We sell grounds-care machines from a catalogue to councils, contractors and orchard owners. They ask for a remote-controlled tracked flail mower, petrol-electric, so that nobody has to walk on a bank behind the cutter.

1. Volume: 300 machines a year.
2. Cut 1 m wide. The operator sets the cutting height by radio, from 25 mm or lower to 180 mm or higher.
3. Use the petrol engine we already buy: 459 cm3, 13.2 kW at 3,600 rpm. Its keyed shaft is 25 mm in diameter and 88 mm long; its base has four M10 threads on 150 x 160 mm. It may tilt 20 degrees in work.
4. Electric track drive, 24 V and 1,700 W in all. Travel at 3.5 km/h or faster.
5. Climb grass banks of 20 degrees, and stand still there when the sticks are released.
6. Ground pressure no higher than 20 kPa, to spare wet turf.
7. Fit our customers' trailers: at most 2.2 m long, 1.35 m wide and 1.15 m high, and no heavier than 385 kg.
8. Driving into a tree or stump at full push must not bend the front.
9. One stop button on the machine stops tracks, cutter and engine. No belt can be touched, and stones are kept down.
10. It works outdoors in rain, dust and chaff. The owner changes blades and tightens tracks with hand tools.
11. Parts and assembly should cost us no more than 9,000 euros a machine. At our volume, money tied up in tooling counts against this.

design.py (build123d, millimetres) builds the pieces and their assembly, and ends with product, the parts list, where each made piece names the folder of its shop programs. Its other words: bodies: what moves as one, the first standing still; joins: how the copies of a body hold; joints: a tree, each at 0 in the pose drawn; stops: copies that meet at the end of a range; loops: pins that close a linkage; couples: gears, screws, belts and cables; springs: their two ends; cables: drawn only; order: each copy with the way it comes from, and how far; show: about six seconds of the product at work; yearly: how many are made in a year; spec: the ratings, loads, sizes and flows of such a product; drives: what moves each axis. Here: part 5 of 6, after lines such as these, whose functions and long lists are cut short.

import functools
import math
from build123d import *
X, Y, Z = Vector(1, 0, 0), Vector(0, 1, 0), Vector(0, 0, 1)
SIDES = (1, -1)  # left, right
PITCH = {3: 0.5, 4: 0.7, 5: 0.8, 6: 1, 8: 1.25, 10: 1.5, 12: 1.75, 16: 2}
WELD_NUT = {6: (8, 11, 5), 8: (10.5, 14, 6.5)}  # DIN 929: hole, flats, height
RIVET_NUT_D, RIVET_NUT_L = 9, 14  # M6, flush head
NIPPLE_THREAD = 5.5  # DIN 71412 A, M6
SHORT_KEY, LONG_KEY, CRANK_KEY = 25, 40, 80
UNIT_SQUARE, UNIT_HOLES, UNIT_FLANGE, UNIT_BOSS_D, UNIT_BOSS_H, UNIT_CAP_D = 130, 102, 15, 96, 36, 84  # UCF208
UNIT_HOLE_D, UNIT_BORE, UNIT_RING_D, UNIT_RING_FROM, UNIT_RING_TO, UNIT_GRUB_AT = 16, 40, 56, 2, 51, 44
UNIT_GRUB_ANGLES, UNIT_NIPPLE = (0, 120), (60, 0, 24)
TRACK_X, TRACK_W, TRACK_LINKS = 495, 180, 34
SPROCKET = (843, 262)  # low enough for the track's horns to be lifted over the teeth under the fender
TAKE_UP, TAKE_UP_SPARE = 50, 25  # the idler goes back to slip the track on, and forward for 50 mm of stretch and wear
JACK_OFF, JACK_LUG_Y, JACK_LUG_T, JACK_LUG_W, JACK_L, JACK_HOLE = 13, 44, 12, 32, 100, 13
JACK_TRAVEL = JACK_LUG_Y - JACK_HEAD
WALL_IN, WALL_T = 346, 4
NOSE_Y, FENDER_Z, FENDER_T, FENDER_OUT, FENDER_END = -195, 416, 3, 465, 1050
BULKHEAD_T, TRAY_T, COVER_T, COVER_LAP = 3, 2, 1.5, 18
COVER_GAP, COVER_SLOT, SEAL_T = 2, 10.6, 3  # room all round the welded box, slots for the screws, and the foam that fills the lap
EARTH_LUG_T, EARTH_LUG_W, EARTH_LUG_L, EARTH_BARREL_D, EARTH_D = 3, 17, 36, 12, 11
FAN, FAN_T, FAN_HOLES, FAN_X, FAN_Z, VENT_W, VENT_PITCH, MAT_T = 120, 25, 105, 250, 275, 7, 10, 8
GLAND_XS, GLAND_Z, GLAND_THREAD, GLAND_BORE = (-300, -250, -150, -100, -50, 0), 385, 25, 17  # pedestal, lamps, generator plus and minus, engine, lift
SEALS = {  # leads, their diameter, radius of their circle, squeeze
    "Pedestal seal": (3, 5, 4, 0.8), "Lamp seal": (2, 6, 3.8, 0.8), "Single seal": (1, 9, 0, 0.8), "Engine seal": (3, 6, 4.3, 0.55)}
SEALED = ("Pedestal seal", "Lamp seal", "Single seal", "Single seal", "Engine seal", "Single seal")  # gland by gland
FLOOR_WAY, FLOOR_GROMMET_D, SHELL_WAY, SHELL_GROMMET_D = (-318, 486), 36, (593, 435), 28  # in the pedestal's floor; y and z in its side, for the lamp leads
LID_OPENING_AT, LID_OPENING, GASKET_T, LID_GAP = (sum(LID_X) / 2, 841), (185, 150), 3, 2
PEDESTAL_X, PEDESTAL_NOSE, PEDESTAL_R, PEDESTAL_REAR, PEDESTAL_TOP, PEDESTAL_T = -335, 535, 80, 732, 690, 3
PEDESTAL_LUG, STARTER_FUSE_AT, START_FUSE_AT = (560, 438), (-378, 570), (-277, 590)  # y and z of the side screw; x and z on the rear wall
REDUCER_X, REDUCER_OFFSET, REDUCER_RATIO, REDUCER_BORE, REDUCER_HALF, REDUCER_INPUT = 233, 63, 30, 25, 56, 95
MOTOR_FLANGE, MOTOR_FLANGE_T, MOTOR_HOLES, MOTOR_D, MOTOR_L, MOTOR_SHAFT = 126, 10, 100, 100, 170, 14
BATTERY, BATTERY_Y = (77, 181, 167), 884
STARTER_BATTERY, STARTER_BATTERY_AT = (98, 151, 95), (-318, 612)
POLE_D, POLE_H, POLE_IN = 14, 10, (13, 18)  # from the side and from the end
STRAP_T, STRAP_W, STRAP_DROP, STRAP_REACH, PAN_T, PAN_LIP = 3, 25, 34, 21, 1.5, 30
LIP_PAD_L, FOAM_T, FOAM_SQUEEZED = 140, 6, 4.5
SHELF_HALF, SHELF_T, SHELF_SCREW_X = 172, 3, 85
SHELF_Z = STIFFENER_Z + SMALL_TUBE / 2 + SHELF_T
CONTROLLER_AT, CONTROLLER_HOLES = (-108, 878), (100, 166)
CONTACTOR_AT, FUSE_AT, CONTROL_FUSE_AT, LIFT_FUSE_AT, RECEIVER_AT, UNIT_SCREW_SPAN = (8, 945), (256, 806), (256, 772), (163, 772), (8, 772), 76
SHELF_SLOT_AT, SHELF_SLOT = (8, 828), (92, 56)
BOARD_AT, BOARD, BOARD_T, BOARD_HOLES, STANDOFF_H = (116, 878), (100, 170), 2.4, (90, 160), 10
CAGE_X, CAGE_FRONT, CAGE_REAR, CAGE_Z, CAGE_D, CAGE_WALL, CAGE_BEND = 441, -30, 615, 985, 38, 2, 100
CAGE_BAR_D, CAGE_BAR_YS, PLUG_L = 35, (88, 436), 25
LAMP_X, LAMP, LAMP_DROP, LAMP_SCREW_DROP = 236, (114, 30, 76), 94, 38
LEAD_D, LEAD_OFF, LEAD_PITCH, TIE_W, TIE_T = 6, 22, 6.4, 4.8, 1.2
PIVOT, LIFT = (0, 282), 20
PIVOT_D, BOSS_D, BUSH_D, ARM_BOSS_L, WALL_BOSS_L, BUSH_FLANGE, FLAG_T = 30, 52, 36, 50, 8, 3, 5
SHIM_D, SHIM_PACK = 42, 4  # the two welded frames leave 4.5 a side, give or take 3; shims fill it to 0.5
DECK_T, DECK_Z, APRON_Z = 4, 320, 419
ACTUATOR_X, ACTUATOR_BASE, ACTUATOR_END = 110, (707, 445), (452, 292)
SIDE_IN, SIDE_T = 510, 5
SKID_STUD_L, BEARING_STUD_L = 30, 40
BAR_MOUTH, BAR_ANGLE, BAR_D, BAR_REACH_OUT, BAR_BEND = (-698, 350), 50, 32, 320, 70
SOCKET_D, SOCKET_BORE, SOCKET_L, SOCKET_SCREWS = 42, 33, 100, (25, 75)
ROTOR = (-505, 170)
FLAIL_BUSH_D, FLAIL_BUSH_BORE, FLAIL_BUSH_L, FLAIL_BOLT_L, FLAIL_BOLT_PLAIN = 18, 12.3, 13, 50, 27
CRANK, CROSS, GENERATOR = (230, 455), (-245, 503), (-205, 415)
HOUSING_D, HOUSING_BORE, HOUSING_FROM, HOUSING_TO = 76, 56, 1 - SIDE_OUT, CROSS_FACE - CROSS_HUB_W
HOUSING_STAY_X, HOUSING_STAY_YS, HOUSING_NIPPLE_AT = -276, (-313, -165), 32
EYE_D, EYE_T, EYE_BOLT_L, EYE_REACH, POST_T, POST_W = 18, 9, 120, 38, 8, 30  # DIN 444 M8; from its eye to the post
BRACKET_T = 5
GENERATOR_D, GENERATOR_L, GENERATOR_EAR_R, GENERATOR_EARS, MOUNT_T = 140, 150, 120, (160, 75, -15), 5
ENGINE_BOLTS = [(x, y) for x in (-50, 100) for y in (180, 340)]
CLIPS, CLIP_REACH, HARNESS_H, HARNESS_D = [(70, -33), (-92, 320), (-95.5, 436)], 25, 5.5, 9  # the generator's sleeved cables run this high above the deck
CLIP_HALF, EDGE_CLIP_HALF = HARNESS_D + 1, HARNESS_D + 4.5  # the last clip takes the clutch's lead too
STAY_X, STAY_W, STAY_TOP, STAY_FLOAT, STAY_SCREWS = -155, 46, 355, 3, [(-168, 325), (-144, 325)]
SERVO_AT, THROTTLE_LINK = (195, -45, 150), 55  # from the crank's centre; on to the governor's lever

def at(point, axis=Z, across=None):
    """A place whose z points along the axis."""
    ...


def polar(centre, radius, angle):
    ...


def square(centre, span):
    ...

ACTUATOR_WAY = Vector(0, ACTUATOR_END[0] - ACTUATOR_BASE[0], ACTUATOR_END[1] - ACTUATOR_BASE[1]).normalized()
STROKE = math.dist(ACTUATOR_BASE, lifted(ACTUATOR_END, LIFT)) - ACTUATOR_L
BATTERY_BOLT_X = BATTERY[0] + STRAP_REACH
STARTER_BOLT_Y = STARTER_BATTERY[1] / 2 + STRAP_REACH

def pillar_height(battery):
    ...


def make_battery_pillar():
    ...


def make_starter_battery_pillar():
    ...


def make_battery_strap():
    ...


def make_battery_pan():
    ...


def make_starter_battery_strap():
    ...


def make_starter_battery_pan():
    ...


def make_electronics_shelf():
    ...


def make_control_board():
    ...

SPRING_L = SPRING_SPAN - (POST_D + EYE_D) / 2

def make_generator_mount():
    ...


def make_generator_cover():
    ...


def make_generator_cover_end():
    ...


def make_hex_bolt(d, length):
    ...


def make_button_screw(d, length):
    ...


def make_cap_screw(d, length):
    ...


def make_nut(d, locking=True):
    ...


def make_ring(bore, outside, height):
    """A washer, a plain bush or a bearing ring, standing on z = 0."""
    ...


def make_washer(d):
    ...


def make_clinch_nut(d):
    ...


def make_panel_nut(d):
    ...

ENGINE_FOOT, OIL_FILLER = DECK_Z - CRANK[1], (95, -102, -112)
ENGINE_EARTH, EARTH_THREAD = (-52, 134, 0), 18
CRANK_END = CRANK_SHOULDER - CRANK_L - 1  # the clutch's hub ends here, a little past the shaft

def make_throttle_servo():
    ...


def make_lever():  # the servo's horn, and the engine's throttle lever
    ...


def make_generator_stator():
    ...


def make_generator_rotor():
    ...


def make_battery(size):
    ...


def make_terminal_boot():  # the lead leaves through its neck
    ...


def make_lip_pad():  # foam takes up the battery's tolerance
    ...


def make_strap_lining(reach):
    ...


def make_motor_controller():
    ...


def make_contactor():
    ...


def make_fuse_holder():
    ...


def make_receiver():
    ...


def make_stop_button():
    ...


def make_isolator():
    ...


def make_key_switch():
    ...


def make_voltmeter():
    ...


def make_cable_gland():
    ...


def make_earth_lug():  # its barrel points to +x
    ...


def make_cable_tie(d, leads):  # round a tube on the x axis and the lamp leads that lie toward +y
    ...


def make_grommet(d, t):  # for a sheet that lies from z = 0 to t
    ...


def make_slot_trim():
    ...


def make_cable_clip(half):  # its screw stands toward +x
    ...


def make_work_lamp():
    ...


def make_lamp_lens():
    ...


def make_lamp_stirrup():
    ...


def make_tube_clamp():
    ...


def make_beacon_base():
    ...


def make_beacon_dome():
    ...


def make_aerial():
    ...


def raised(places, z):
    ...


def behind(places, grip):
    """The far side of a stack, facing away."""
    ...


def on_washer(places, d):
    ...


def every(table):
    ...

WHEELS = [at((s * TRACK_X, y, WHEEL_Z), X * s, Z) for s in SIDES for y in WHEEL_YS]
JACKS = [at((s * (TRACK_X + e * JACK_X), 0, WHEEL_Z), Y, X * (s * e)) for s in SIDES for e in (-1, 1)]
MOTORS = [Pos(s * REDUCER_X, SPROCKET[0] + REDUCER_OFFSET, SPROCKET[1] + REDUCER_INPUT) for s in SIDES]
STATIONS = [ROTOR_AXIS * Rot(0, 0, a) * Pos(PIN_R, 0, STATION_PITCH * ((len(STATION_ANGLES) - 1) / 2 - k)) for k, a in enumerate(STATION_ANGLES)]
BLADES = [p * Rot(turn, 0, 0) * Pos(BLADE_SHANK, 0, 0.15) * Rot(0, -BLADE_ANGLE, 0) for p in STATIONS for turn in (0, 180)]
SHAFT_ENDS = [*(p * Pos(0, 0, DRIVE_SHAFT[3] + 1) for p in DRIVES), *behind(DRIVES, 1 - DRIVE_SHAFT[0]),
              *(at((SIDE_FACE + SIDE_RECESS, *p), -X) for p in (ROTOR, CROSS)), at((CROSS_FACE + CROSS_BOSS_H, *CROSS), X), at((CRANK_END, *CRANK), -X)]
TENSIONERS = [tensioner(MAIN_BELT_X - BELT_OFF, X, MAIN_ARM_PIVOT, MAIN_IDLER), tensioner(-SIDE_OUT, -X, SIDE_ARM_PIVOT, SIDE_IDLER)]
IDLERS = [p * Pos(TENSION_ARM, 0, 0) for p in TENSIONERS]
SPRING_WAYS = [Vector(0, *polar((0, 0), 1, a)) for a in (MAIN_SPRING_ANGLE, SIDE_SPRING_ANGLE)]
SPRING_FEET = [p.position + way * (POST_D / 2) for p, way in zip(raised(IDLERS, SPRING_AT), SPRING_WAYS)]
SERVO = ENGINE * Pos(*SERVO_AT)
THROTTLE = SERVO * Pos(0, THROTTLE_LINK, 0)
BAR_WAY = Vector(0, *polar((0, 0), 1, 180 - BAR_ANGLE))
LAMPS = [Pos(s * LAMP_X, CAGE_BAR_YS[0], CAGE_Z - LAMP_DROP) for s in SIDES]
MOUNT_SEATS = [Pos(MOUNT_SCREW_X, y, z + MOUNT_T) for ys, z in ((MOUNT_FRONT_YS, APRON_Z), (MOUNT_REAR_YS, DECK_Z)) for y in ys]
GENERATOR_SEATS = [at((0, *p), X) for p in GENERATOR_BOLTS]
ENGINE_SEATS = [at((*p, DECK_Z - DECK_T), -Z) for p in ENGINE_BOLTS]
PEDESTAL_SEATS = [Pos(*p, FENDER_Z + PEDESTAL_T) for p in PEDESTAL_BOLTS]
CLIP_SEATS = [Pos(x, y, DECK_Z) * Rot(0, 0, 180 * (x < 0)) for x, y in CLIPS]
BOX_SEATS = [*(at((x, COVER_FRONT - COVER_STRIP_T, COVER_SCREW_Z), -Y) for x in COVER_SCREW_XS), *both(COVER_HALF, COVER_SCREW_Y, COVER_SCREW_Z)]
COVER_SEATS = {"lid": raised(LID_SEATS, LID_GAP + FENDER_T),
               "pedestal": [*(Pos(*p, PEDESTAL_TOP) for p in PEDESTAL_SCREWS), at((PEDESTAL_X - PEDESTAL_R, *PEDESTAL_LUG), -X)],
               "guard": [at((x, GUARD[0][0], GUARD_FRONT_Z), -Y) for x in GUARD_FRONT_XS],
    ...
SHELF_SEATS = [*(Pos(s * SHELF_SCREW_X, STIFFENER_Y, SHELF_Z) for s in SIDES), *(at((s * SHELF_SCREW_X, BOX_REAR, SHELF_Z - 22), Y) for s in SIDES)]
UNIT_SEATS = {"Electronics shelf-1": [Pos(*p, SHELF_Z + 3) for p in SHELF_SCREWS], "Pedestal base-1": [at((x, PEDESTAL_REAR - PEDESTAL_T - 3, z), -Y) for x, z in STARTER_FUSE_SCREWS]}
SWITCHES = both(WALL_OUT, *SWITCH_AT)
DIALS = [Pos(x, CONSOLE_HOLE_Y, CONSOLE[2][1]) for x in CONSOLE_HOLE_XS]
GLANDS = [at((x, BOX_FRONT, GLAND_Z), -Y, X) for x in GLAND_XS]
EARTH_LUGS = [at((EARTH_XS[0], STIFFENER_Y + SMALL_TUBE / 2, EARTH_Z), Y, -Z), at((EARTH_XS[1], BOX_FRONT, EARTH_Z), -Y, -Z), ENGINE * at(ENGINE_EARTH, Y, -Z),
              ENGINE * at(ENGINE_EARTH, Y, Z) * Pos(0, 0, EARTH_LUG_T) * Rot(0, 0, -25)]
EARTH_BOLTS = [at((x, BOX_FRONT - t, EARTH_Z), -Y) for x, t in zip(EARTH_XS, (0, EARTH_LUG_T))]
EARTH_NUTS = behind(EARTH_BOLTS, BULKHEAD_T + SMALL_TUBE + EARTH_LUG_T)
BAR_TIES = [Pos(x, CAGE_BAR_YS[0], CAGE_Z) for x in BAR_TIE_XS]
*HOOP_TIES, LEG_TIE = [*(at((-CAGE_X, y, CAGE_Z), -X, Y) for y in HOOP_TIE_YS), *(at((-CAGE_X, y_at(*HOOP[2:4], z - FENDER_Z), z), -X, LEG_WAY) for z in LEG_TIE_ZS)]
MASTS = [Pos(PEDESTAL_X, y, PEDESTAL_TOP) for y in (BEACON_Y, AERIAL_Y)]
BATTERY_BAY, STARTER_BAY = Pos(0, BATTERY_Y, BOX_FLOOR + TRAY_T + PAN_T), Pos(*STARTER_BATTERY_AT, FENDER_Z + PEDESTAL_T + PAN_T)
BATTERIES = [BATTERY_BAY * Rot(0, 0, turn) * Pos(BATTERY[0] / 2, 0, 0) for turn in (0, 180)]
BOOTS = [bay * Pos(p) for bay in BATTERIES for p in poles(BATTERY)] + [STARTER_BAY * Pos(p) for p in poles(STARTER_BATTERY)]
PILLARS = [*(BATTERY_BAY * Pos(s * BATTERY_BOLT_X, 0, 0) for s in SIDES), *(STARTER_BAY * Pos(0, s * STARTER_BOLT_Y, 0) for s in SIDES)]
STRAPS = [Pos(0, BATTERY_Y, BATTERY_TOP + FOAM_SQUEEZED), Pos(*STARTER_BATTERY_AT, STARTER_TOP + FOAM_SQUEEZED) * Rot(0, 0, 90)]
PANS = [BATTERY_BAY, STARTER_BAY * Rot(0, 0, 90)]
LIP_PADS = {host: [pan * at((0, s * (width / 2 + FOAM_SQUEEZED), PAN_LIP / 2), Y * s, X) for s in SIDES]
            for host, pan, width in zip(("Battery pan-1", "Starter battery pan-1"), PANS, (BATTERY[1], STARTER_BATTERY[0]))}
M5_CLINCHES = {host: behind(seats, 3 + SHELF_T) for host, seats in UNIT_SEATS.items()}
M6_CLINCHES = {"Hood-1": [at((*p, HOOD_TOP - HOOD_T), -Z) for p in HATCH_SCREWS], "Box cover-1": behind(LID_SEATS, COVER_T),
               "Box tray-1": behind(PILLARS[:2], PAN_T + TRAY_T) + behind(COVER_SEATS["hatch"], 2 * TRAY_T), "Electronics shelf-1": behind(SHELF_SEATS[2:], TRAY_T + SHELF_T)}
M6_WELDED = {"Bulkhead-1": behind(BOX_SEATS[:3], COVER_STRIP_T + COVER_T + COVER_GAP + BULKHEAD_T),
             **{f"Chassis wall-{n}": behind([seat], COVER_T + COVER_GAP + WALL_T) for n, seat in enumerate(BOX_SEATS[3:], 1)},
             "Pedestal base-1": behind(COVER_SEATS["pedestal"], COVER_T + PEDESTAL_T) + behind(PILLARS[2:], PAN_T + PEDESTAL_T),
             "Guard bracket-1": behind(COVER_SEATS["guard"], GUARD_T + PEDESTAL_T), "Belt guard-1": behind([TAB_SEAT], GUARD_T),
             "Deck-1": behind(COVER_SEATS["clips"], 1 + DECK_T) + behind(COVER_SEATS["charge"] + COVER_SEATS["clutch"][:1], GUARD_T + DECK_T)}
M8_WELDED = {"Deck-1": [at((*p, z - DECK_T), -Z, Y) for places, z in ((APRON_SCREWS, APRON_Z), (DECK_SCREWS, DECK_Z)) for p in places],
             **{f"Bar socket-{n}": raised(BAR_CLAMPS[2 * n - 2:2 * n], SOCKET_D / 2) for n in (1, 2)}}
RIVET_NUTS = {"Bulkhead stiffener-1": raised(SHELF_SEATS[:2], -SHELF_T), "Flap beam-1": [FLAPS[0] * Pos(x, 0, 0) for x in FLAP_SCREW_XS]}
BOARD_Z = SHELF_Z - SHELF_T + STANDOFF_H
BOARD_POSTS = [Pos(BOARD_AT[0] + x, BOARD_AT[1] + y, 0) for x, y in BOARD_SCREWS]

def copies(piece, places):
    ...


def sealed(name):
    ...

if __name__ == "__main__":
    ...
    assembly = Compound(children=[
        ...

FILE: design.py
        *copies(make_hex_bolt(8, 16), [Pos(*p, DECK_Z + BRACKET_T) for p in STAY_SCREWS]),  # Stay screw, thread lock
        *copies(make_washer(10), ENGINE_SEATS),  # Engine washer
        *copies(make_hex_bolt(10, 25), on_washer(ENGINE_SEATS, 10)),  # Engine bolt, thread lock
        SERVO * make_throttle_servo(),  # Throttle servo-1
        SERVO * make_lever(),  # Servo horn-1
        THROTTLE * make_lever(),  # Engine throttle lever-1
        *copies(make_cap_screw(4, 12), [SERVO * Pos(-10, s * 28, -8) for s in SIDES]),  # Servo screw, nylon patch
        Location() * make_generator_mount(),  # Generator mount-1
        Pos(0, *GENERATOR) * make_generator_stator(),  # Generator stator-1
        at((0, *GENERATOR), X) * make_generator_rotor(),  # Generator rotor-1
        *copies(make_hex_bolt(10, 20), GENERATOR_SEATS),  # Generator bolt, thread lock
        *copies(make_washer(8), MOUNT_SEATS),  # Mount washer
        *copies(make_hex_bolt(8, 20), on_washer(MOUNT_SEATS, 8)),  # Mount screw, thread lock
        Location() * make_generator_cover(),  # Generator cover-1
        Location() * make_generator_cover_end(),  # Generator cover end-1
        # electrics
        PANS[0] * make_battery_pan(),  # Battery pan-1
        *copies(make_battery(BATTERY), BATTERIES),  # Battery
        *copies(make_terminal_boot(), BOOTS),  # Terminal boot
        *copies(make_battery_pillar(), PILLARS[:2]),  # Battery pillar
        STRAPS[0] * make_battery_strap(),  # Battery strap-1
        STRAPS[0] * make_strap_lining(BATTERY_BOLT_X),  # Battery lining-1
        *copies(make_lip_pad(), every(LIP_PADS)),  # Lip pad
        *copies(make_cap_screw(6, 150), raised(PILLARS[:2], pillar_height(BATTERY) + STRAP_T)),  # Battery screw, nylon patch
        PANS[1] * make_starter_battery_pan(),  # Starter battery pan-1
        STARTER_BAY * make_battery(STARTER_BATTERY),  # Starter battery-1
        STRAPS[1] * make_starter_battery_strap(),  # Starter battery strap-1
        STRAPS[1] * make_strap_lining(STARTER_BOLT_Y),  # Starter battery lining-1
        *copies(make_starter_battery_pillar(), PILLARS[2:]),  # Starter battery pillar
        *copies(make_cap_screw(6, 80), raised(PILLARS[2:], pillar_height(STARTER_BATTERY) + STRAP_T)),  # Starter battery screw, nylon patch
        *copies(make_hex_bolt(8, 20), PEDESTAL_SEATS),  # Pedestal bolt
        *copies(make_nut(8), behind(PEDESTAL_SEATS, PEDESTAL_T + FENDER_T)),  # Pedestal nut
        *copies(make_button_screw(6, 16), BOX_SEATS),  # Box screw, nylon patch
        *copies(make_button_screw(6, 12), every(COVER_SEATS)),  # Cover screw, nylon patch
        *copies(make_cable_clip(CLIP_HALF), CLIP_SEATS[:2]),  # Cable clip
        CLIP_SEATS[2] * make_cable_clip(EDGE_CLIP_HALF),  # Edge clip-1
        Location() * make_electronics_shelf(),  # Electronics shelf-1
        *copies(make_button_screw(6, 12), SHELF_SEATS),  # Shelf screw, thread lock
        *copies(make_ring(6, RIVET_NUT_D, RIVET_NUT_L), raised(every(RIVET_NUTS), -RIVET_NUT_L)),  # Rivet nut
        Pos(*SHELF_SLOT_AT, SHELF_Z) * make_slot_trim(),  # Slot trim-1
        Pos(*CONTROLLER_AT, SHELF_Z) * make_motor_controller(),  # Motor controller-1
        Pos(*CONTACTOR_AT, SHELF_Z) * make_contactor(),  # Main contactor-1
        Pos(*FUSE_AT, SHELF_Z) * make_fuse_holder(),  # Main fuse-1
        Pos(*CONTROL_FUSE_AT, SHELF_Z) * make_fuse_holder(),  # Control fuse-1
        Pos(*LIFT_FUSE_AT, SHELF_Z) * make_fuse_holder(),  # Lift fuse-1
        at((STARTER_FUSE_AT[0], PEDESTAL_REAR - PEDESTAL_T, STARTER_FUSE_AT[1]), -Y, Z) * make_fuse_holder(),  # Starter fuse-1
        at((START_FUSE_AT[0], PEDESTAL_REAR - PEDESTAL_T, START_FUSE_AT[1]), -Y, Z) * make_fuse_holder(),  # Start circuit fuse-1
        Pos(*RECEIVER_AT, SHELF_Z) * make_receiver(),  # Radio receiver-1
        *copies(make_clinch_nut(5), every(M5_CLINCHES)),  # Unit clinch nut
        *copies(make_button_screw(5, 10), every(UNIT_SEATS)),  # Unit screw, nylon patch
        Pos(*BOARD_AT, BOARD_Z) * make_control_board(),  # Control board-1
        *copies(make_ring(3, 4.2, STANDOFF_H), raised(BOARD_POSTS, SHELF_Z - SHELF_T)),  # Board standoff
        *copies(make_button_screw(3, 8), raised(BOARD_POSTS, BOARD_Z + BOARD_T)),  # Board screw, nylon patch
        SWITCHES[0] * make_stop_button(),  # Emergency stop button-1
        SWITCHES[1] * make_isolator(),  # Battery isolator switch-1
        DIALS[0] * make_voltmeter(),  # Voltmeter-1
        DIALS[1] * make_key_switch(),  # Key switch-1
        *copies(make_panel_nut(22), behind(SWITCHES, WALL_T) + behind(DIALS, COVER_T)),  # Panel nut
        *copies(make_cable_gland(), GLANDS),  # Cable gland
        *copies(make_panel_nut(GLAND_THREAD), behind(GLANDS, BULKHEAD_T)),  # Gland nut
        *sealed("Pedestal seal"),  # Pedestal seal
        *sealed("Lamp seal"),  # Lamp seal
        *sealed("Single seal"),  # Single seal
        *sealed("Engine seal"),  # Engine seal
        *copies(make_button_screw(8, 60), EARTH_BOLTS),  # Earth bolt
        *copies(make_nut(8), EARTH_NUTS),  # Earth nut
        *copies(make_earth_lug(), EARTH_LUGS),  # Earth lug
        EARTH_LUGS[3] * Pos(0, 0, EARTH_LUG_T) * make_hex_bolt(8, 20),  # Earth screw, thread lock-1
        Pos(*FLOOR_WAY, FENDER_Z) * make_grommet(FLOOR_GROMMET_D, PEDESTAL_T),  # Pedestal grommet-1
        at((PEDESTAL_X - PEDESTAL_R, *SHELL_WAY), X) * make_grommet(SHELL_GROMMET_D, COVER_T),  # Shell grommet-1
        *copies(make_cable_tie(CAGE_BAR_D, 1), BAR_TIES),  # Bar tie
        *copies(make_cable_tie(CAGE_D, 1), HOOP_TIES),  # Hoop tie
        LEG_TIE * make_cable_tie(CAGE_D, 2),  # Leg tie-1
        *copies(make_work_lamp(), LAMPS),  # Work lamp
        *copies(make_lamp_lens(), LAMPS),  # Lamp lens
        *copies(make_lamp_stirrup(), LAMPS),  # Lamp stirrup
        *copies(make_tube_clamp(), raised(LAMPS, LAMP_DROP)),  # Lamp clamp
        *copies(make_hex_bolt(8, 12), [p * at((0, -2, LAMP_DROP - LAMP_SCREW_DROP), -Y) for p in LAMPS]),  # Lamp screw, thread lock
        MASTS[0] * make_beacon_base(),  # Beacon base-1
        MASTS[0] * make_beacon_dome(),  # Beacon dome-1
        MASTS[1] * make_aerial(),  # Aerial-1
        *copies(make_nut(10), behind(MASTS, COVER_T)),  # Mast nut
    ])


# ---------------------------------------------------------------- product

GREY, DARK, BLACK, ZINC, GOLD = "#808386 paint", "#606468 paint", "#1d1f22 paint", "zinc steel", "#b9a45c zinc steel"
S235, S355, DC01, C45, IRON = "mild steel S235", "structural steel S355", "steel DC01", "steel C45", "cast iron"
WEAR = "wear steel 450 HB"


def made(material, finish, *names):
    return {name: {"folder": name.lower().replace(" ", "_"), "material": material, "finish": finish} for name in names}


def standard(size, *names, finish=ZINC):
    return {name: {"bought": size, "finish": finish} for name in names}


def unit(what, parts):
    """The parts of one bought unit: name: (material, finish, grams, threads...)."""
    return {name: {"bought": what, "material": m, "finish": f, "grams": g, **({"threads": t} if t else {})} for name, (m, f, g, *t) in parts.items()}


def thread(d, start, way, length, male=False, pitch=None):
    return {"male": male, "d": d, "pitch": pitch or PITCH[d], "from": list(start), "to": list(Vector(start) + way * length)}

def reducer_threads(s):
    return [*(thread(12, (s * (WALL_IN - REDUCER_X), *p), X * -s, 15) for p in square((0, 0), UNIT_HOLES)),
            *(thread(8, (*p, REDUCER_INPUT), -Z, 12) for p in square((0, REDUCER_OFFSET), MOTOR_HOLES))]


PANEL_THREAD = thread(22, (0, 0, 0), -Z, 20, True, 1.5)
STUD_THREAD = thread(10, (0, 0, 0), -Z, 18, True)
ALLOY, STEEL, PLASTIC = "aluminium A380", "steel", "PA6-GF30"

PIECES = {
    **made(S355, GREY, "Deck", "Deck member", "Lift arm", "Hood", "Head beam", "Left side plate", "Right side plate", "Flap beam", "Flap rail", "Bar socket", "Tension bracket", "Clutch stay",
           "Hood lip", "Socket floor", "Spring post", "Tail lug", "Arm boss", "Housing stay"),
    **made(S355, DARK, "Chassis wall", "Fender", "Fender gusset", "Rear step", "Cross tube", "Stop pin", "Wall boss", "Bulkhead", "Bulkhead stiffener", "Base lug", "Track plate left",
           "Track plate right", "Track bridge", "Jack lug", "Stop doubler", "Shaft housing", "Housing flange", "Pivot pin", "Pin flag"),
    **made(S355, BLACK, "Skid shoe", "Skid plate", "Sprocket hub", "Rotor tube", "Plain stub", "Drive stub", "Wrap disc", "Flail lug", "Balance weight"),
    **made(S355, "#2c2f33 paint", "Push bar"),
    **made(S235, "#2c2f33 paint", "Cage hoop", "Cage bar", "Cage plug", "Push bar rail"),
    **made(S235, DARK, "Pedestal base", "Guard bracket", "Generator mount", "Cover strip"),
    **made(S235, GREY, "Service lid"),
    **made(DC01, DARK, "Belly plate", "Box tray", "Box cover", "Console", "Console cheek", "Transmitter holder", "Pedestal shell", "Pedestal top", "Case face", "Case front",
           "Case rear", "Belt guard", "Guard outer side", "Guard inner side", "Battery hatch", "Vent hood"),
    **made(DC01, BLACK, "Charge guard", "Charge inner side", "Charge outer side", "Clutch cover", "Case back"),
    **made(DC01, "#33363b paint", "Hatch frame", "Hatch pan", "Generator cover", "Generator cover end"),
    **made(S355, ZINC, "Axle spacer", "Pulley spacer", "End washer", "Tension arm", "Tension boss", "Idler stud", "Case post", "Jack pad"),
    **made(S235, ZINC, "Flap strip", "Battery pillar", "Starter battery pillar"),
    **made(S235, BLACK, "Battery strap", "Starter battery strap"),
    **made("galvanised steel DX51D", ZINC, "Battery pan", "Starter battery pan"),
    **made(C45, ZINC, "Wheel axle", "Drive shaft", "Cross shaft", "Clevis pin"),
    **made(IRON, BLACK, "Track wheel"),
    **made(IRON, "#8b9093 paint", "Side pulley", "Cross pulley", "Idler pulley"),
    **made(WEAR, BLACK, "Flail blade", "Sprocket"),  # tough boron steel plate, bought hardened
    **made("case-hardening steel 16MnCr5", "blackened steel", "Flail bush"),
    **made("aluminium 6061-T6", "aluminium", "Charge pulley"),
    **made("aluminium 5052-H32", "aluminium", "Electronics shelf"),
    **made("phosphor bronze", "bronze", "Pivot bush"),
    **made("acetal (POM)", "black plastic", "Guide pad"),
    **made("rubber EPDM", "black rubber", "Rubber flap"),
    **made("foam", "black rubber", "Lid gasket"),  # closed-cell EPDM with an adhesive back
    **made("stainless steel 304", "steel", "Tension spring"),
    **made("FR4", "green", "Control board"),
    **standard("ISO4017 M8x12", "Lamp screw, thread lock"),
    **standard("ISO4017 M8x16", "Guard screw, thread lock", "Stay screw, thread lock"),
    **standard("ISO4017 M8x20", "Flag screw, thread lock", "Mount screw, thread lock", "Post screw, thread lock", "Pedestal bolt", "Earth screw, thread lock", finish=GOLD),
    **standard("ISO4017 M8x35", "Bar clamp screw", finish=GOLD),
    **standard("ISO4017 M10x20", "Generator bolt, thread lock"),
    **standard("ISO4017 M10x25", "Engine bolt, thread lock"),
    **standard(f"ISO4017 M10x{JACK_L}", "Jack screw"),
    **standard("ISO4017 M12x30", "Cage bolt, thread lock", finish=GOLD),
    **standard("ISO4017 M12x35", "Housing bolt", finish=GOLD),
    **standard("ISO4017 M12x40", "Reducer bolt, thread lock", finish=GOLD),
    **standard("ISO4762 M4x12", "Servo screw, nylon patch"),
    **standard("ISO4762 M6x12", "Hatch screw, thread lock", finish="blackened steel"),
    **standard("ISO4762 M6x80", "Starter battery screw, nylon patch"),
    **standard("ISO4762 M6x150", "Battery screw, nylon patch"),
    **standard("ISO4762 M8x20", "Motor screw, thread lock"),
    **standard("ISO7380 M3x8", "Board screw, nylon patch"),
    **standard("ISO7380 M4x12", "Fan screw, nylon patch"),
    **standard("ISO7380 M5x10", "Unit screw, nylon patch"),
    **standard("ISO7380 M6x12", "Cover screw, nylon patch", "Shelf screw, thread lock"),
    **standard("ISO7380 M6x16", "Flap screw, nylon patch", "Box screw, nylon patch"),
    **standard("ISO7380 M6x20", "Pad screw"),
    **standard("ISO7380 M8x16", "Idler screw, thread lock"),
    **standard("ISO7380 M8x60", "Earth bolt"),
    **standard("ISO7380 M10x25", "End screw, thread lock"),
    **standard("ISO4026 M8x8", "Bearing set screw"),
    **standard("ISO4032 M8", "Bar lock nut", "Eye bolt nut", finish=GOLD),
    **standard("ISO4032 M10", "Jack lock nut"),
    **standard("ISO7040 M8", "Pedestal nut", "Earth nut"),
    **standard("ISO7040 M10", "Mast nut"),
    **standard("ISO7040 M12", "Skid nut", "Flail nut", "Bearing nut", "Housing nut", "Tension pivot nut", finish=GOLD),
    **standard("ISO7040 M16", "Axle nut", finish=GOLD),
    **standard("ISO7089 M8", "Guard washer", "Mount washer"),
    **standard("ISO7089 M10", "Engine washer"),
    **standard("ISO7089 M12", "Cage washer", "Skid washer", "Bearing washer", "Reducer washer", "Housing washer", finish=GOLD),
    **standard("ISO7089 M16", "Axle washer", finish=GOLD),
    **standard("CLINCH M5", "Unit clinch nut"),
    **standard("CLINCH M6", "Clinch nut"),
    **standard(f"STANDOFF M3x{STANDOFF_H}", "Board standoff"),
    **standard("DIN6799 10", "Clevis clip"),
    **unit(f"flail bolt M12 x {FLAIL_BOLT_L}, class 10.9, with a plain shank of {FLAIL_BOLT_PLAIN}",
           {"Flail bolt": (STEEL, GOLD, 58, thread(12, (0, 0, -FLAIL_BOLT_PLAIN), -Z, FLAIL_BOLT_L - FLAIL_BOLT_PLAIN, True))}),
    **unit(f"weldable steel stud M12 x {SKID_STUD_L}", {"Skid bolt": (S355, GOLD, 24, thread(12, (0, 0, -SIDE_T), -Z, SKID_STUD_L - SIDE_T, True))}),
    **unit(f"weldable steel stud M12 x {BEARING_STUD_L}", {"Bearing bolt": (S355, GOLD, 32, thread(12, (0, 0, -SIDE_T), -Z, BEARING_STUD_L - SIDE_T, True))}),
    **unit(f"eye bolt DIN 444 LB M8 x {EYE_BOLT_L}", {"Eye bolt": (STEEL, ZINC, 52, thread(8, (0, 0, 14), Z, EYE_BOLT_L - 14, True))}),
    **unit("weld nut DIN 929 M6", {"Weld nut M6": (S235, DARK, 3, thread(6, (0, 0, -0.8), Z, WELD_NUT[6][2] + 0.8))}),
    **unit("weld nut DIN 929 M8", {"Weld nut M8": (S235, GREY, 6, thread(8, (0, 0, -0.8), Z, WELD_NUT[8][2] + 0.8))}),
    **unit("blind rivet nut M6, flush head", {"Rivet nut": (STEEL, ZINC, 3, thread(6, (0, 0, 0), Z, RIVET_NUT_L))}),  # its sleeve is upset under the wall
    **unit("grease nipple DIN 71412 A M6", {"Grease nipple": (STEEL, ZINC, 3, thread(6, (0, 0, 0), -Z, NIPPLE_THREAD, True))}),
    **unit("sealed ball bearing 6204-2RS", {f"{use} bearing {ring} ring": (STEEL, "steel", grams) for use in ("Wheel", "Idler") for ring, grams in (("inner", 36), ("outer", 70))}),
    **unit("ball bearing 6206-RS, sealed on one side", {"Cross bearing inner ring": (STEEL, "steel", 70), "Cross bearing outer ring": (STEEL, "steel", 130)}),
    **unit("flange bearing unit UCF208", {"Flange bearing housing": (IRON, "#2b3a42 paint", 1250, thread(6, UNIT_NIPPLE, -X, 8)),
                                          "Flange bearing insert": (STEEL, "steel", 600, *(thread(8, (*polar((0, 0), UNIT_RING_D / 2, a), UNIT_GRUB_AT), Vector(polar((0, 0), -1, a)), 8)
                                                                                           for a in UNIT_GRUB_ANGLES))}),
    **unit("end cap for a 208 housing", {"Bearing cap": (STEEL, BLACK, 120)}),
    **unit(f"spacer washer 6.4 x 12 x {LID_GAP}", {"Lid washer": (STEEL, ZINC, 1)}),
    **unit(f"shim washers DIN 988 {PIVOT_D} x {SHIM_D}, a pack of about {SHIM_PACK} mm chosen when fitting", {"Pivot shims": (STEEL, "steel", 21)}),
    **unit("large washer ISO 7093 M8", {"Idler washer": (STEEL, ZINC, 6)}),
    **unit("wrapped PTFE-lined bronze bush 16 x 18 x 25", {"Tension bush": ("phosphor bronze", "bronze", 11)}),
    **unit("shoulder screw ISO 7379 16 x 30 M12", {"Tension pivot screw": (STEEL, ZINC, 100, thread(12, (0, 0, 0), -Z, 20, True))}),
    **unit(f"parallel key DIN 6885 A 8 x 7 x {SHORT_KEY}", {"Pulley key": (C45, "steel", 10)}),
    **unit(f"parallel key DIN 6885 A 8 x 7 x {LONG_KEY}", {"Drive key": (C45, "steel", 17)}),
    **unit(f"parallel key DIN 6885 A 8 x 7 x {CRANK_KEY}", {"Crank key": (C45, "steel", 35)}),
    **unit("rubber track belt 180 x 72 x 34 with steel cores and cords", {"Rubber track": ("rubber NR", "black rubber", 14000)}),
    **unit("banded V-belt 2/BX 1490", {"Main belt": ("rubber CR", "black rubber", 680)}),
    **unit("banded V-belt 2/BX 1360", {"Side belt": ("rubber CR", "black rubber", 620)}),
    **unit("V-belt XPA 1180", {"Charge belt": ("rubber CR", "black rubber", 130)}),
    **unit("worm gearbox reducer NMRV063 30:1, oil filled", {"Left reducer": (ALLOY, "#3a5f8f paint", 3600, *reducer_threads(1)), "Right reducer": (ALLOY, "#3a5f8f paint", 3600, *reducer_threads(-1)),
                                                             "Worm wheel": ("phosphor bronze", "bronze", 1900), "Worm": (STEEL, "steel", 700)}),
    **unit("brushless motor 24 V 850 W 3000 rpm with Hall sensors, encoder and 4 N m spring brake", {"Track motor stator": (ALLOY, BLACK, 3900), "Track motor rotor": (STEEL, "steel", 1600)}),
    **unit("self-locking linear actuator 24 V 170 W, 6000 N, 18 kN static, 120 stroke, with end switches and potentiometer",
        {"Lift actuator": (ALLOY, BLACK, 3400), "Actuator rod": ("stainless steel 304", "steel", 700)}),
    **unit("petrol engine, a four-stroke motor of 459 cm3, 13.2 kW at 3600 rpm, with electric starter and speed sensor", {
        "Engine block": (ALLOY, "#2a2b2d paint", 17000, thread(8, ENGINE_EARTH, -Y, EARTH_THREAD), *(thread(10, (x, y - CRANK[0], ENGINE_FOOT), Z, 22) for x, y in ENGINE_BOLTS)),
        "Engine valve cover": (ALLOY, "aluminium", 300), "Engine muffler": (STEEL, BLACK, 2600), "Engine air cleaner": ("PP", "#232427 plastic", 1000),
        "Engine fan shroud": (STEEL, BLACK, 2400, *(thread(4, (SERVO_AT[0] - 10, SERVO_AT[1] + s * 28, SERVO_AT[2] - 12), -Z, 12) for s in SIDES)),
        "Engine fuel tank": (STEEL, BLACK, 2200), "Engine fuel cap": ("PA6", "black plastic", 80), "Engine oil cap": ("PA6", "#b3161c plastic", 20), "Engine throttle lever": (STEEL, ZINC, 10),
        "Crankshaft": (STEEL, "steel", 7400, thread(10, (0, 0, CRANK_END + 1), Z, 24))}),
    **unit("electromagnetic clutch-brake 24 V 60 W, 110 N m, with 2 x SPB 140 pulley", {"Clutch pulley": (STEEL, "steel", 3600), "Clutch field": (STEEL, ZINC, 1400)}),
    **unit(f"rubber U-channel for {BRACKET_T} mm plate, cut to length", {"Stay sleeve": ("rubber EPDM", "black rubber", 4)}),
    **unit("generator 28 V 70 A with rectifier, regulator and pulley", {"Generator rotor": (STEEL, "steel", 2300),
           "Generator stator": (ALLOY, "aluminium", 3400, *(thread(10, (-MOUNT_T, *polar((0, 0), GENERATOR_EAR_R, a)), -X, 14) for a in GENERATOR_EARS))}),
    **unit("waterproof servo 5 V, 2 N m, with potentiometer", {"Throttle servo": (PLASTIC, "black plastic", 60), "Servo horn": (ALLOY, "aluminium", 5)}),
    **unit("sealed lead-acid battery 12 V 20 Ah", {"Battery": ("ABS", "black plastic", 6000)}),
    **unit("sealed lead-acid starter battery 12 V 12 Ah", {"Starter battery": ("ABS", "black plastic", 3600)}),
    **unit("dual brushless motor controller 24 V, 2 x 120 A peak, with brake outputs", {"Motor controller": (ALLOY, "aluminium", 1200)}),
    **unit("contactor 24 V 200 A", {"Main contactor": (PLASTIC, "black plastic", 400)}),
    **unit("fuse holder with 125 A bolt-on fuse", {"Main fuse": (PLASTIC, "black plastic", 80)}),
    **unit("fuse holder with 100 A slow bolt-on fuse", {"Starter fuse": (PLASTIC, "black plastic", 80)}),
    **unit("fuse holder with 20 A blade fuse", {"Control fuse": (PLASTIC, "black plastic", 50)}),
    **unit("fuse holder with 15 A blade fuse", {"Lift fuse": (PLASTIC, "black plastic", 50)}),
    **unit("fuse holder with 10 A blade fuse", {"Start circuit fuse": (PLASTIC, "black plastic", 50)}),
    **unit(f"rubber terminal boot for a {POLE_D} mm pole", {"Terminal boot": ("rubber EPDM", "black rubber", 4)}),
    **unit(f"axial fan 24 V 12 W, {FAN} x {FAN_T}, 190 m3/h, IP68, with M4 inserts", {"Fan": (PLASTIC, "black plastic", 220, *(thread(4, (*p, 0), Z, 14) for p in square((0, 0), FAN_HOLES)))}),
    **unit(f"open-cell air filter mat {MAT_T} mm, cut to size", {name: ("foam", "black rubber", 8) for name in ("Hatch filter", "Cover filter")}),
    **unit("radio receiver 2.4 GHz 5 V with serial output, fail-safe and aerial socket", {"Radio receiver": ("ABS", "black plastic", 25)}),
    **unit("outside antenna 2.4 GHz on an M10 bulkhead connector", {"Aerial": ("ASA", "black plastic", 60, STUD_THREAD)}),
    **unit("emergency stop switch 22 mm, latching, normally closed, 24 V 10 A, IP65", {"Emergency stop button": (PLASTIC, "#c4161c plastic", 60, PANEL_THREAD)}),
    **unit("battery isolator switch 22 mm with two outputs, 24 V 200 A", {"Battery isolator switch": (PLASTIC, "#c4161c plastic", 120, PANEL_THREAD)}),
    **unit("key switch 22 mm, 24 V 20 A, IP65", {"Key switch": (PLASTIC, "chrome", 50, PANEL_THREAD)}),
    **unit("voltmeter 22 mm, 6 to 100 V", {"Voltmeter": (PLASTIC, "black plastic", 20, PANEL_THREAD)}),
    **unit("panel nut M22 x 1.5", {"Panel nut": (PLASTIC, "black plastic", 3, thread(22, (0, 0, 0), Z, 5, pitch=1.5))}),
    **unit("cable gland M25 x 1.5, IP68", {"Cable gland": ("PA6", "black plastic", 15, thread(GLAND_THREAD, (0, 0, 0), -Z, 10, True, 1.5))}),
    **unit("gland nut M25 x 1.5", {"Gland nut": ("PA6", "black plastic", 3, thread(GLAND_THREAD, (0, 0, 0), Z, 5, pitch=1.5))}),
    **{name: piece for name, (count, d, *_) in SEALS.items()
       for piece in unit(f"slit seal insert for an M25 gland, {count} x {d} mm", {name: ("rubber NBR", "black rubber", 3)}).values()},
    **unit("tinned copper tube lug M8, for up to 35 mm2", {"Earth lug": ("copper", "steel", 14)}),
    **unit(f"cable tie 200 x {TIE_W}, weatherproof", {"Bar tie": ("PA6", "black plastic", 1)}),
    **unit(f"cable tie 250 x {TIE_W}, weatherproof", {"Hoop tie": ("PA6", "black plastic", 1)}),
    **unit(f"cable tie 300 x {TIE_W}, weatherproof", {"Leg tie": ("PA6", "black plastic", 1)}),
    **unit(f"rubber grommet {SHELL_GROMMET_D} mm for {COVER_T} mm sheet", {"Shell grommet": ("rubber EPDM", "black rubber", 3)}),
    **unit(f"rubber grommet {FLOOR_GROMMET_D} mm for {PEDESTAL_T} mm sheet", {"Pedestal grommet": ("rubber EPDM", "black rubber", 5)}),
    **unit(f"rubber edge trim for {SHELF_T} mm sheet, cut to length", {"Slot trim": ("rubber EPDM", "black rubber", 5)}),
    **unit(f"self-adhesive foam tape {STRAP_W} x {FOAM_T}, cut to length", {name: ("foam", "black rubber", 4) for name in ("Lip pad", "Battery lining", "Starter battery lining")}),
    **unit(f"self-adhesive closed-cell foam tape {COVER_LAP - 2} x {SEAL_T}, cut to length", {"Cover seal": ("foam", "black rubber", 12)}),
    **unit(f"coated clip for two {HARNESS_D} mm cables", {"Cable clip": (STEEL, BLACK, 5)}),
    **unit(f"coated clip for three {HARNESS_D} mm cables", {"Edge clip": (STEEL, BLACK, 6)}),
    **unit("LED work lamp 24 V 18 W, IP67", {"Work lamp": (ALLOY, DARK, 330), "Lamp lens": ("PC", "#f2f4f4 plastic", 40),
                                             "Lamp stirrup": ("stainless steel 304", "steel", 60, thread(8, (0, 2, LAMP_DROP - LAMP_SCREW_DROP), Y, 6))}),
    **unit("tube clip 35 mm, stainless band", {"Lamp clamp": ("stainless steel 304", DARK, 30)}),
    **unit("LED beacon 24 V 8 W, IP65", {"Beacon base": ("ASA", "#3c4146 plastic", 200, STUD_THREAD), "Beacon dome": ("PC", "#f47b35 plastic", 180)}),
}
PIECES["Lamp clamp"]["flexible"] = True
PIECES["Shaft housing"]["threads"] = [thread(6, (HOUSING_D / 2, 0, HOUSING_NIPPLE_AT), -X, (HOUSING_D - HOUSING_BORE) / 2)]
PIECES["Jack lug"]["threads"] = [thread(10, (0, 0, 0), Z, JACK_LUG_T)]


def named(name, *numbers):
    return [f"{name}-{k}" for k in numbers or (1,)]


def upto(name, last, first=1):
    return named(name, *range(first, last + 1))


def firsts(*names):
    return [f"{name}-1" for name in names]


def pairs(*names):
    return [copy for name in names for copy in upto(name, 2)]


def among(name, table, *keys):
    """The copies whose places stand under these keys."""
    return [f"{name}-{k}" for k, key in enumerate((key for key, places in table.items() for _ in places), 1) if key in keys]


def hinge(name, on, place, axis=X, **more):
    return {"name": name, "type": "hinge", "on": on, "moves": name, "at": list(place), "axis": list(axis), **more}


def slide(name, on, place, axis, travel, **more):
    return {**hinge(name, on, place, axis, range=travel, **more), "type": "slide"}


HANDS = (("left", 1, 1), ("right", 2, -1))  # name, copy, side
FLAILS = len(STATIONS)
END_SCREW, GUARD_SCREW, COVER_SCREW, UNIT_SCREW = "End screw, thread lock", "Guard screw, thread lock", "Cover screw, nylon patch", "Unit screw, nylon patch"
CLINCHED, WELDED = {"Unit clinch nut": M5_CLINCHES, "Clinch nut": M6_CLINCHES}, {"Weld nut M6": M6_WELDED, "Weld nut M8": M8_WELDED}
PADDED = {"Lip pad": LIP_PADS, "Battery lining": {"Battery strap-1": STRAPS[:1]}, "Starter battery lining": {"Starter battery strap-1": STRAPS[1:]}}
GLAND_SEALS = {f"{name}-{SEALED[:k].count(name)}": f"Cable gland-{k}" for k, name in enumerate(SEALED, 1)}
ENGINE_PARTS = firsts("Engine block", "Engine valve cover", "Engine muffler", "Engine air cleaner", "Engine fan shroud", "Engine fuel tank", "Engine fuel cap", "Engine oil cap")
CRADLE_FASTENERS = {"Pad screw": 4, "Hatch screw, thread lock": 6, "Flap screw, nylon patch": 12, "Skid bolt": 6, "Skid washer": 6, "Skid nut": 6, "Bar clamp screw": 4, "Bar lock nut": 4,
                    "Bearing bolt": 8, "Bearing washer": 8, "Bearing nut": 8, "Housing washer": 6, "Housing bolt": 6, "Housing nut": 6, "Case post": 3, "Post screw, thread lock": 3, "Guard washer": 10,
                    GUARD_SCREW: 10, "Eye bolt nut": 4, "Engine washer": 4, "Engine bolt, thread lock": 4, "Generator bolt, thread lock": 3, "Mount washer": 4, "Mount screw, thread lock": 4,
                    "Weld nut M8": len(every(M8_WELDED))}

BODIES = {
    "chassis": [],
    "cradle": [*firsts("Deck", "Hood", "Head beam", "Left side plate", "Right side plate", "Hatch frame", "Hatch pan", "Bearing cap", "Shaft housing", "Housing stay", "Main belt", "Side belt",
                       "Charge belt", "Tension bracket", "Case face", "Case front", "Case rear", "Belt guard", "Guard inner side", "Guard outer side", "Guard bracket", "Clutch field", "Clutch stay",
                       "Stay sleeve", "Throttle servo", "Generator mount", "Generator stator", "Generator cover", "Generator cover end", "Hood lip", "Charge guard", "Charge inner side",
                       "Charge outer side", "Clutch cover", "Flap beam", "Flap rail", "Case back", "Edge clip", "Earth screw, thread lock"), *ENGINE_PARTS,
               *named("Grease nipple", 3, 4, 7), *named("Earth lug", 3, 4), *among("Rivet nut", RIVET_NUTS, "Flap beam-1"),
               *pairs("Lift arm", "Deck member", "Guide pad", "Arm boss", "Pivot bush", "Tail lug", "Rubber flap", "Flap strip", "Skid shoe", "Skid plate", "Bar socket", "Housing flange",
                      "Flange bearing housing", "Cross bearing outer ring", "Tension pivot screw", "Tension pivot nut", "Spring post", "Eye bolt", "Tension spring",
                      "Servo screw, nylon patch", "Cable clip", "Stay screw, thread lock", "Socket floor"),
               *(copy for name, count in CRADLE_FASTENERS.items() for copy in upto(name, count)), *among(COVER_SCREW, COVER_SEATS, "guard", "clips", "charge", "clutch"),
               *among("Clinch nut", M6_CLINCHES, "Hood-1"), *among("Weld nut M6", M6_WELDED, "Deck-1", "Guard bracket-1", "Belt guard-1"), "Clevis pin-2", "Clevis clip-2"],
    "actuator swivel": firsts("Lift actuator"),
    "lift stroke": firsts("Actuator rod"),
    "crank": [*firsts("Crankshaft", "Crank key", "Clutch pulley", "Charge pulley"), "End washer-8", f"{END_SCREW}-8"],
    "cross shaft": [*firsts("Cross shaft", "Cross pulley", "Pulley spacer"), "Side pulley-2", *pairs("Cross bearing inner ring"), *named("Pulley key", 2, 3),
        *named("End washer", 6, 7), *named(END_SCREW, 6, 7)],
    "rotor": [*firsts("Rotor tube", "Plain stub", "Drive stub", "Side pulley", "Pulley key"), *pairs("Wrap disc", "Flange bearing insert"), "End washer-5", f"{END_SCREW}-5",
              *upto("Bearing set screw", 4), *upto("Balance weight", 4), *upto("Flail lug", 2 * FLAILS), *upto("Flail bush", FLAILS), *upto("Flail bolt", FLAILS), *upto("Flail nut", FLAILS)],
    "generator": firsts("Generator rotor"),
    "throttle": firsts("Servo horn"),
    "throttle lever": firsts("Engine throttle lever"),
    "push bar": ["Push bar-1", *pairs("Push bar rail")],
    **{f"flail {k}": named("Flail blade", k) for k in range(1, len(BLADES) + 1)},
}
JOINTS = [
    {**hinge("head lift", "chassis", (0, *PIVOT), -X, range=[0, LIFT]), "moves": "cradle"},
    hinge("actuator swivel", "chassis", (ACTUATOR_X, *ACTUATOR_BASE)),
    slide("lift stroke", "actuator swivel", (ACTUATOR_X, *ACTUATOR_END), ACTUATOR_WAY, [0, STROKE]),
    hinge("crank", "cradle", (0, *CRANK), -X),
    hinge("cross shaft", "cradle", (HOUSING_FROM, *CROSS), -X),
    hinge("rotor", "cradle", (0, *ROTOR), -X),
    hinge("generator", "cradle", (0, *GENERATOR), -X),
    hinge("throttle", "cradle", SERVO.position, range=[-30, 30]),
    hinge("throttle lever", "cradle", THROTTLE.position, range=[-30, 30]),
    slide("push bar", "cradle", (0, *BAR_MOUTH), BAR_WAY, [0, SOCKET_L + 10], comes_out=True, holds_by=["Bar clamp screw-1", "Push bar-1"]),
    *(hinge(f"flail {k + 1}", "rotor", STATIONS[k // 2].position, slack=True, holds_by="load") for k in range(len(BLADES))),
]
COUPLES = [
    {"follows": "cross shaft", "drive": "crank", "between": firsts("Cross pulley", "Clutch pulley"), "belt": "Main belt-1"},
    {"follows": "rotor", "drive": "cross shaft", "between": pairs("Side pulley"), "belt": "Side belt-1"},
    {"follows": "generator", "drive": "crank", "between": firsts("Generator rotor", "Charge pulley"), "belt": "Charge belt-1"},
    {"follows": "throttle lever", "drive": "throttle", "ratio": 1, "cable": True},
]
DRIVEN = [
    {"joint": "crank", "by": firsts("Engine block", "Crankshaft"), "rated": 35, "peak": 35, "speed": 3600 * 6},
    {"joint": "lift stroke", "by": firsts("Lift actuator", "Actuator rod"), "rated": 6000, "peak": 6000, "speed": 10, "brake": True},
    {"joint": "throttle", "by": firsts("Throttle servo", "Servo horn"), "rated": 0.6, "peak": 2, "speed": 300},
]
STOPS = [{"joint": "head lift", "at": 0, "between": firsts("Lift arm", "Stop pin")}, {"joint": "push bar", "at": 0, "between": firsts("Push bar", "Socket floor")}]
SPRINGS = []

for k, (stage, shaft, pulley) in enumerate((("main", "crank", "Clutch pulley-1"), ("side", "cross shaft", "Side pulley-2"))):
    arm, idler, rings = f"{stage} tensioner", f"{stage} idler", (2 * k + 1, 2 * k + 2)
    BODIES[arm] = [f"{name}-{k + 1}" for name in ("Tension arm", "Tension boss", "Tension bush", "Idler stud", "Idler washer", "Idler screw, thread lock")] + named("Idler bearing inner ring", *rings)
    BODIES[idler] = [f"Idler pulley-{k + 1}", *named("Idler bearing outer ring", *rings)]
    # The arm also follows a stretching belt forward; for a belt change the eye bolt is run out, and the slack arm swings back 25 degrees
    JOINTS += [hinge(arm, "cradle", TENSIONERS[k].position, -X, range=[-8, 0]), hinge(idler, arm, IDLERS[k].position)]
    COUPLES.append({"follows": idler, "drive": shaft, "between": [f"Idler pulley-{k + 1}", pulley], "belt": f"{stage.title()} belt-1", "crossed": True})
    SPRINGS.append({"copy": f"Tension spring-{k + 1}", "from": [arm, list(SPRING_FEET[k])], "to": ["cradle", list(SPRING_FEET[k] + SPRING_WAYS[k] * SPRING_L)]})

for hand, n, side in HANDS:
    sprocket, motor, take_up, first = f"{hand} sprocket", f"{hand} motor", f"{hand} take-up", 4 * n - 3
    BODIES[sprocket] = [f"{name}-{n}" for name in ("Sprocket", "Sprocket hub", "Drive shaft", "Worm wheel")] + [
        *named("Drive key", 2 * n - 1, 2 * n), f"Flange bearing insert-{n + 2}", *named("Bearing set screw", 2 * n + 3, 2 * n + 4), *named("End washer", n, n + 2), *named(END_SCREW, n, n + 2)]
    BODIES[motor] = [f"Worm-{n}", f"Track motor rotor-{n}"]
    BODIES[take_up] = [f"Wheel axle-{first}", *named("Jack pad", 2 * n - 1, 2 * n),
                       *(f"{name}-{k}" for name in ("Wheel bearing inner ring", "Axle spacer", "Axle nut") for k in (2 * first - 1, 2 * first))]
    jacks = {f"jack screw {k}": k for k in (2 * n - 1, 2 * n)}
    BODIES.update({name: named("Jack screw", k) for name, k in jacks.items()})
    turns = 360 * JACK_TRAVEL / PITCH[10]
    # Jacks and idler also go TAKE_UP_SPARE forward as the track grows; the ranges are those of the new track
    JOINTS += [hinge(sprocket, "chassis", (side * TRACK_X, *SPROCKET)), hinge(motor, "chassis", MOTORS[n - 1].position, Z),
               *({**hinge(name, "chassis", (JACKS[k - 1] * Pos(0, 0, JACK_LUG_Y)).position, Y, range=[0, turns]), "type": "screw", "pitch": PITCH[10]} for name, k in jacks.items()),
               slide(take_up, "chassis", WHEELS[first - 1].position, Y, [0, TAKE_UP], after={name: turns for name in jacks}, holds_by=[f"Jack pad-{2 * n}", f"Track plate {hand}-{n}"])]
    COUPLES.append({"follows": motor, "drive": sprocket, "ratio": REDUCER_RATIO, "between": [f"Worm-{n}", f"Worm wheel-{n}"], "unit": True})
    DRIVEN.append({"joint": sprocket, "by": [f"Track motor stator-{n}", f"Track motor rotor-{n}"], "rated": 57, "peak": 150, "speed": 600, "brake": True})
    for k, role in enumerate(("idler", "front roller", "middle roller", "rear roller"), first):
        BODIES[f"{hand} {role}"] = [f"Track wheel-{k}", *named("Wheel bearing outer ring", 2 * k - 1, 2 * k)]
        JOINTS.append(hinge(f"{hand} {role}", take_up if k == first else "chassis", WHEELS[k - 1].position))
        COUPLES.append({"follows": f"{hand} {role}", "drive": sprocket, "between": [f"Track wheel-{k}", f"Sprocket-{n}"], "belt": f"Rubber track-{n}"})


def joined(how, *groups):
    """Each group is a copy and the copies that are joined to it."""
    return [[other, main, how] for main, others in groups for other in others]


JOINS = joined(
    "weld",
    ("Bulkhead-1", [*pairs("Chassis wall", "Base lug"), "Bulkhead stiffener-1", "Box tray-1"]),
    *((f"Chassis wall-{n}", [*named("Fender gusset", 2 * n - 1, 2 * n), f"Fender-{n}", f"Stop pin-{n}", f"Stop doubler-{n}", f"Wall boss-{n}", *pairs("Cross tube"),
        *firsts("Box tray", "Bulkhead stiffener", "Belly plate")]) for n in (1, 2)),
    *((f"Fender-{n}", [*named("Fender gusset", 2 * n - 1, 2 * n), "Rear step-1"]) for n in (1, 2)),
    ("Box tray-1", ["Rear step-1"]),
    ("Track plate right-1", [*pairs("Cross tube", "Track bridge"), "Jack lug-1"]), ("Track plate left-2", [*pairs("Cross tube"), *named("Track bridge", 3, 4), "Jack lug-3"]),
    ("Track plate left-1", ["Jack lug-2"]), ("Track plate right-2", ["Jack lug-4"]),
    ("Box cover-1", ["Console-1", "Vent hood-1", "Cover strip-1", *pairs("Console cheek")]), ("Console-1", [*pairs("Console cheek"), "Transmitter holder-1"]), ("Pedestal shell-1", ["Pedestal top-1"]),
    *((f"Cage hoop-{n}", [*pairs("Cage bar"), *named("Cage plug", 2 * n - 1, 2 * n)]) for n in (1, 2)),
    *((f"Sprocket-{n}", [f"Sprocket hub-{n}"]) for n in (1, 2)),
    ("Deck-1", [*pairs("Deck member", "Lift arm"), *firsts("Head beam", "Tension bracket", "Housing stay")]), ("Tension bracket-1", ["Spring post-1"]),
    *((f"Lift arm-{n}", [*pairs("Deck member"), f"Arm boss-{n}", "Head beam-1", "Hood-1"]) for n in (1, 2)),
    ("Deck member-2", pairs("Tail lug")),
    ("Hood-1", ["Head beam-1", "Flap rail-1", "Hood lip-1"]),
    ("Left side plate-1", [*firsts("Hood", "Hood lip", "Head beam", "Flap beam", "Flap rail", "Bar socket"), *upto("Skid bolt", 3), *upto("Bearing bolt", 4)]),
    ("Right side plate-1", [*firsts("Hood", "Hood lip", "Head beam", "Flap beam", "Flap rail"), "Bar socket-2", "Spring post-2", *upto("Skid bolt", 6, 4), *upto("Bearing bolt", 8, 5)]),
    ("Hatch frame-1", ["Hatch pan-1"]), ("Push bar-1", pairs("Push bar rail")), ("Shaft housing-1", pairs("Housing flange")),
    ("Rotor tube-1", [*firsts("Plain stub", "Drive stub"), *pairs("Wrap disc"), *upto("Flail lug", 2 * FLAILS), *upto("Balance weight", 4)]),
    ("Charge guard-1", firsts("Charge inner side", "Charge outer side")),
    ("Case face-1", firsts("Case front", "Case rear")), ("Belt guard-1", firsts("Guard inner side", "Guard outer side")), ("Generator cover-1", ["Generator cover end-1"]),
    *((f"{name}-{n}", [f"{other}-{n}" for other in others]) for n in (1, 2)
      for name, others in (("Skid shoe", ["Skid plate"]), ("Bar socket", ["Socket floor"]), ("Pivot pin", ["Pin flag"]), ("Stop doubler", ["Stop pin"]), ("Tension arm", ["Tension boss", "Idler stud"]))),
    *((host, among(name, table, host)) for name, table in WELDED.items() for host in table),
) + joined(
    "press", *((gland, [seal]) for seal, gland in GLAND_SEALS.items()),
    *((f"Track wheel-{k}", named("Wheel bearing outer ring", 2 * k - 1, 2 * k)) for k in range(1, len(WHEELS) + 1)),
    *((f"Idler pulley-{k}", named("Idler bearing outer ring", 2 * k - 1, 2 * k)) for k in (1, 2)),
    *((f"Arm boss-{n}", [f"Pivot bush-{n}"]) for n in (1, 2)), *((f"Tension boss-{n}", [f"Tension bush-{n}"]) for n in (1, 2)),
    ("Flange bearing housing-1", ["Bearing cap-1"]), ("Cross shaft-1", pairs("Cross bearing inner ring")),
    *((f"Battery-{n}", named("Terminal boot", 2 * n - 1, 2 * n)) for n in (1, 2)), ("Starter battery-1", named("Terminal boot", 5, 6)),
    ("Electronics shelf-1", upto("Board standoff", 4)), *((host, among(name, table, host)) for name, table in CLINCHED.items() for host in table),
) + joined(
    "glue", ("Service lid-1", ["Lid gasket-1"]), ("Clutch stay-1", ["Stay sleeve-1"]), ("Battery hatch-1", ["Hatch filter-1"]), ("Box cover-1", firsts("Cover filter", "Cover seal")),
    *((host, among(name, table, host)) for name, table in PADDED.items() for host in table),
) + joined("crimp", *((host, among("Rivet nut", RIVET_NUTS, host)) for host in RIVET_NUTS)) + joined(
    "clamp", ("Cage bar-1", pairs("Lamp clamp")),
) + joined("tie", ("Cage bar-1", upto("Bar tie", len(BAR_TIES))), ("Cage hoop-2", [*upto("Hoop tie", len(HOOP_TIES)), "Leg tie-1"]))


def put(what, way=None, travel=0):
    """One step, from that way; without a way it starts its group."""
    what = [what] if isinstance(what, str) else what
    return [{"put": what, **({"from": list(way), "travel": travel} if way is not None else {})}]


def each(what, way, travel):
    return [step for copy in what for step in put(copy, way, travel)]


def wound(*what, how="wound"):
    # Belts and tracks are bought endless, and are laid over their open-ended wheels while the springs are off and the jacks run back
    return [{"put": [copy], "in_place": how} for copy in what]


def from_sides(name, count, travel, way=1):
    """The left copies from the left and the right ones from the right; way -1: from the middle."""
    return [step for _, n, s in HANDS for step in each(upto(name, n * count, (n - 1) * count + 1), X * (s * way), travel)]


def along(name, places, travel, first=1):
    """Each copy along its own axis."""
    return [step for k, p in enumerate(places, first) for step in put(f"{name}-{k}", Plane(p).z_dir, travel)]


def fitted(name, table, key, travel):
    """The copies under that key, each along its own axis; a negative travel comes from behind."""
    return [step for copy, p in zip(among(name, table, key), table.get(key, [])) for step in put(copy, Plane(p).z_dir * math.copysign(1, travel), abs(travel))]


def nuts(*hosts):
    return [step for host in hosts for name, table in (WELDED | CLINCHED).items() for step in fitted(name, table, host, 6)]


def padded(host, *path):
    name, steps = host[:-2].lower(), put(host) + [step for pad, table in PADDED.items() for step in fitted(pad, table, host, -40)]
    return [{"group": name, "steps": steps}, {"put": [f"@{name}"], "path": [list(move) for move in path]}]


def group(name, steps, way, travel):
    return [{"group": name, "steps": steps}, *put(f"@{name}", way, travel)]


def bearing(name, k):
    return [f"{name} inner ring-{k}", f"{name} outer ring-{k}"]


def end_fixing(k):
    return along("End washer", SHAFT_ENDS[k - 1:k], 10, k) + along(END_SCREW, SHAFT_ENDS[k - 1:k], 30, k)


def jack(k):
    out = Plane(JACKS[k - 1]).x_dir
    return put(f"Jack lock nut-{k}", out, 20) + put(f"Jack screw-{k}", -Y, 55)
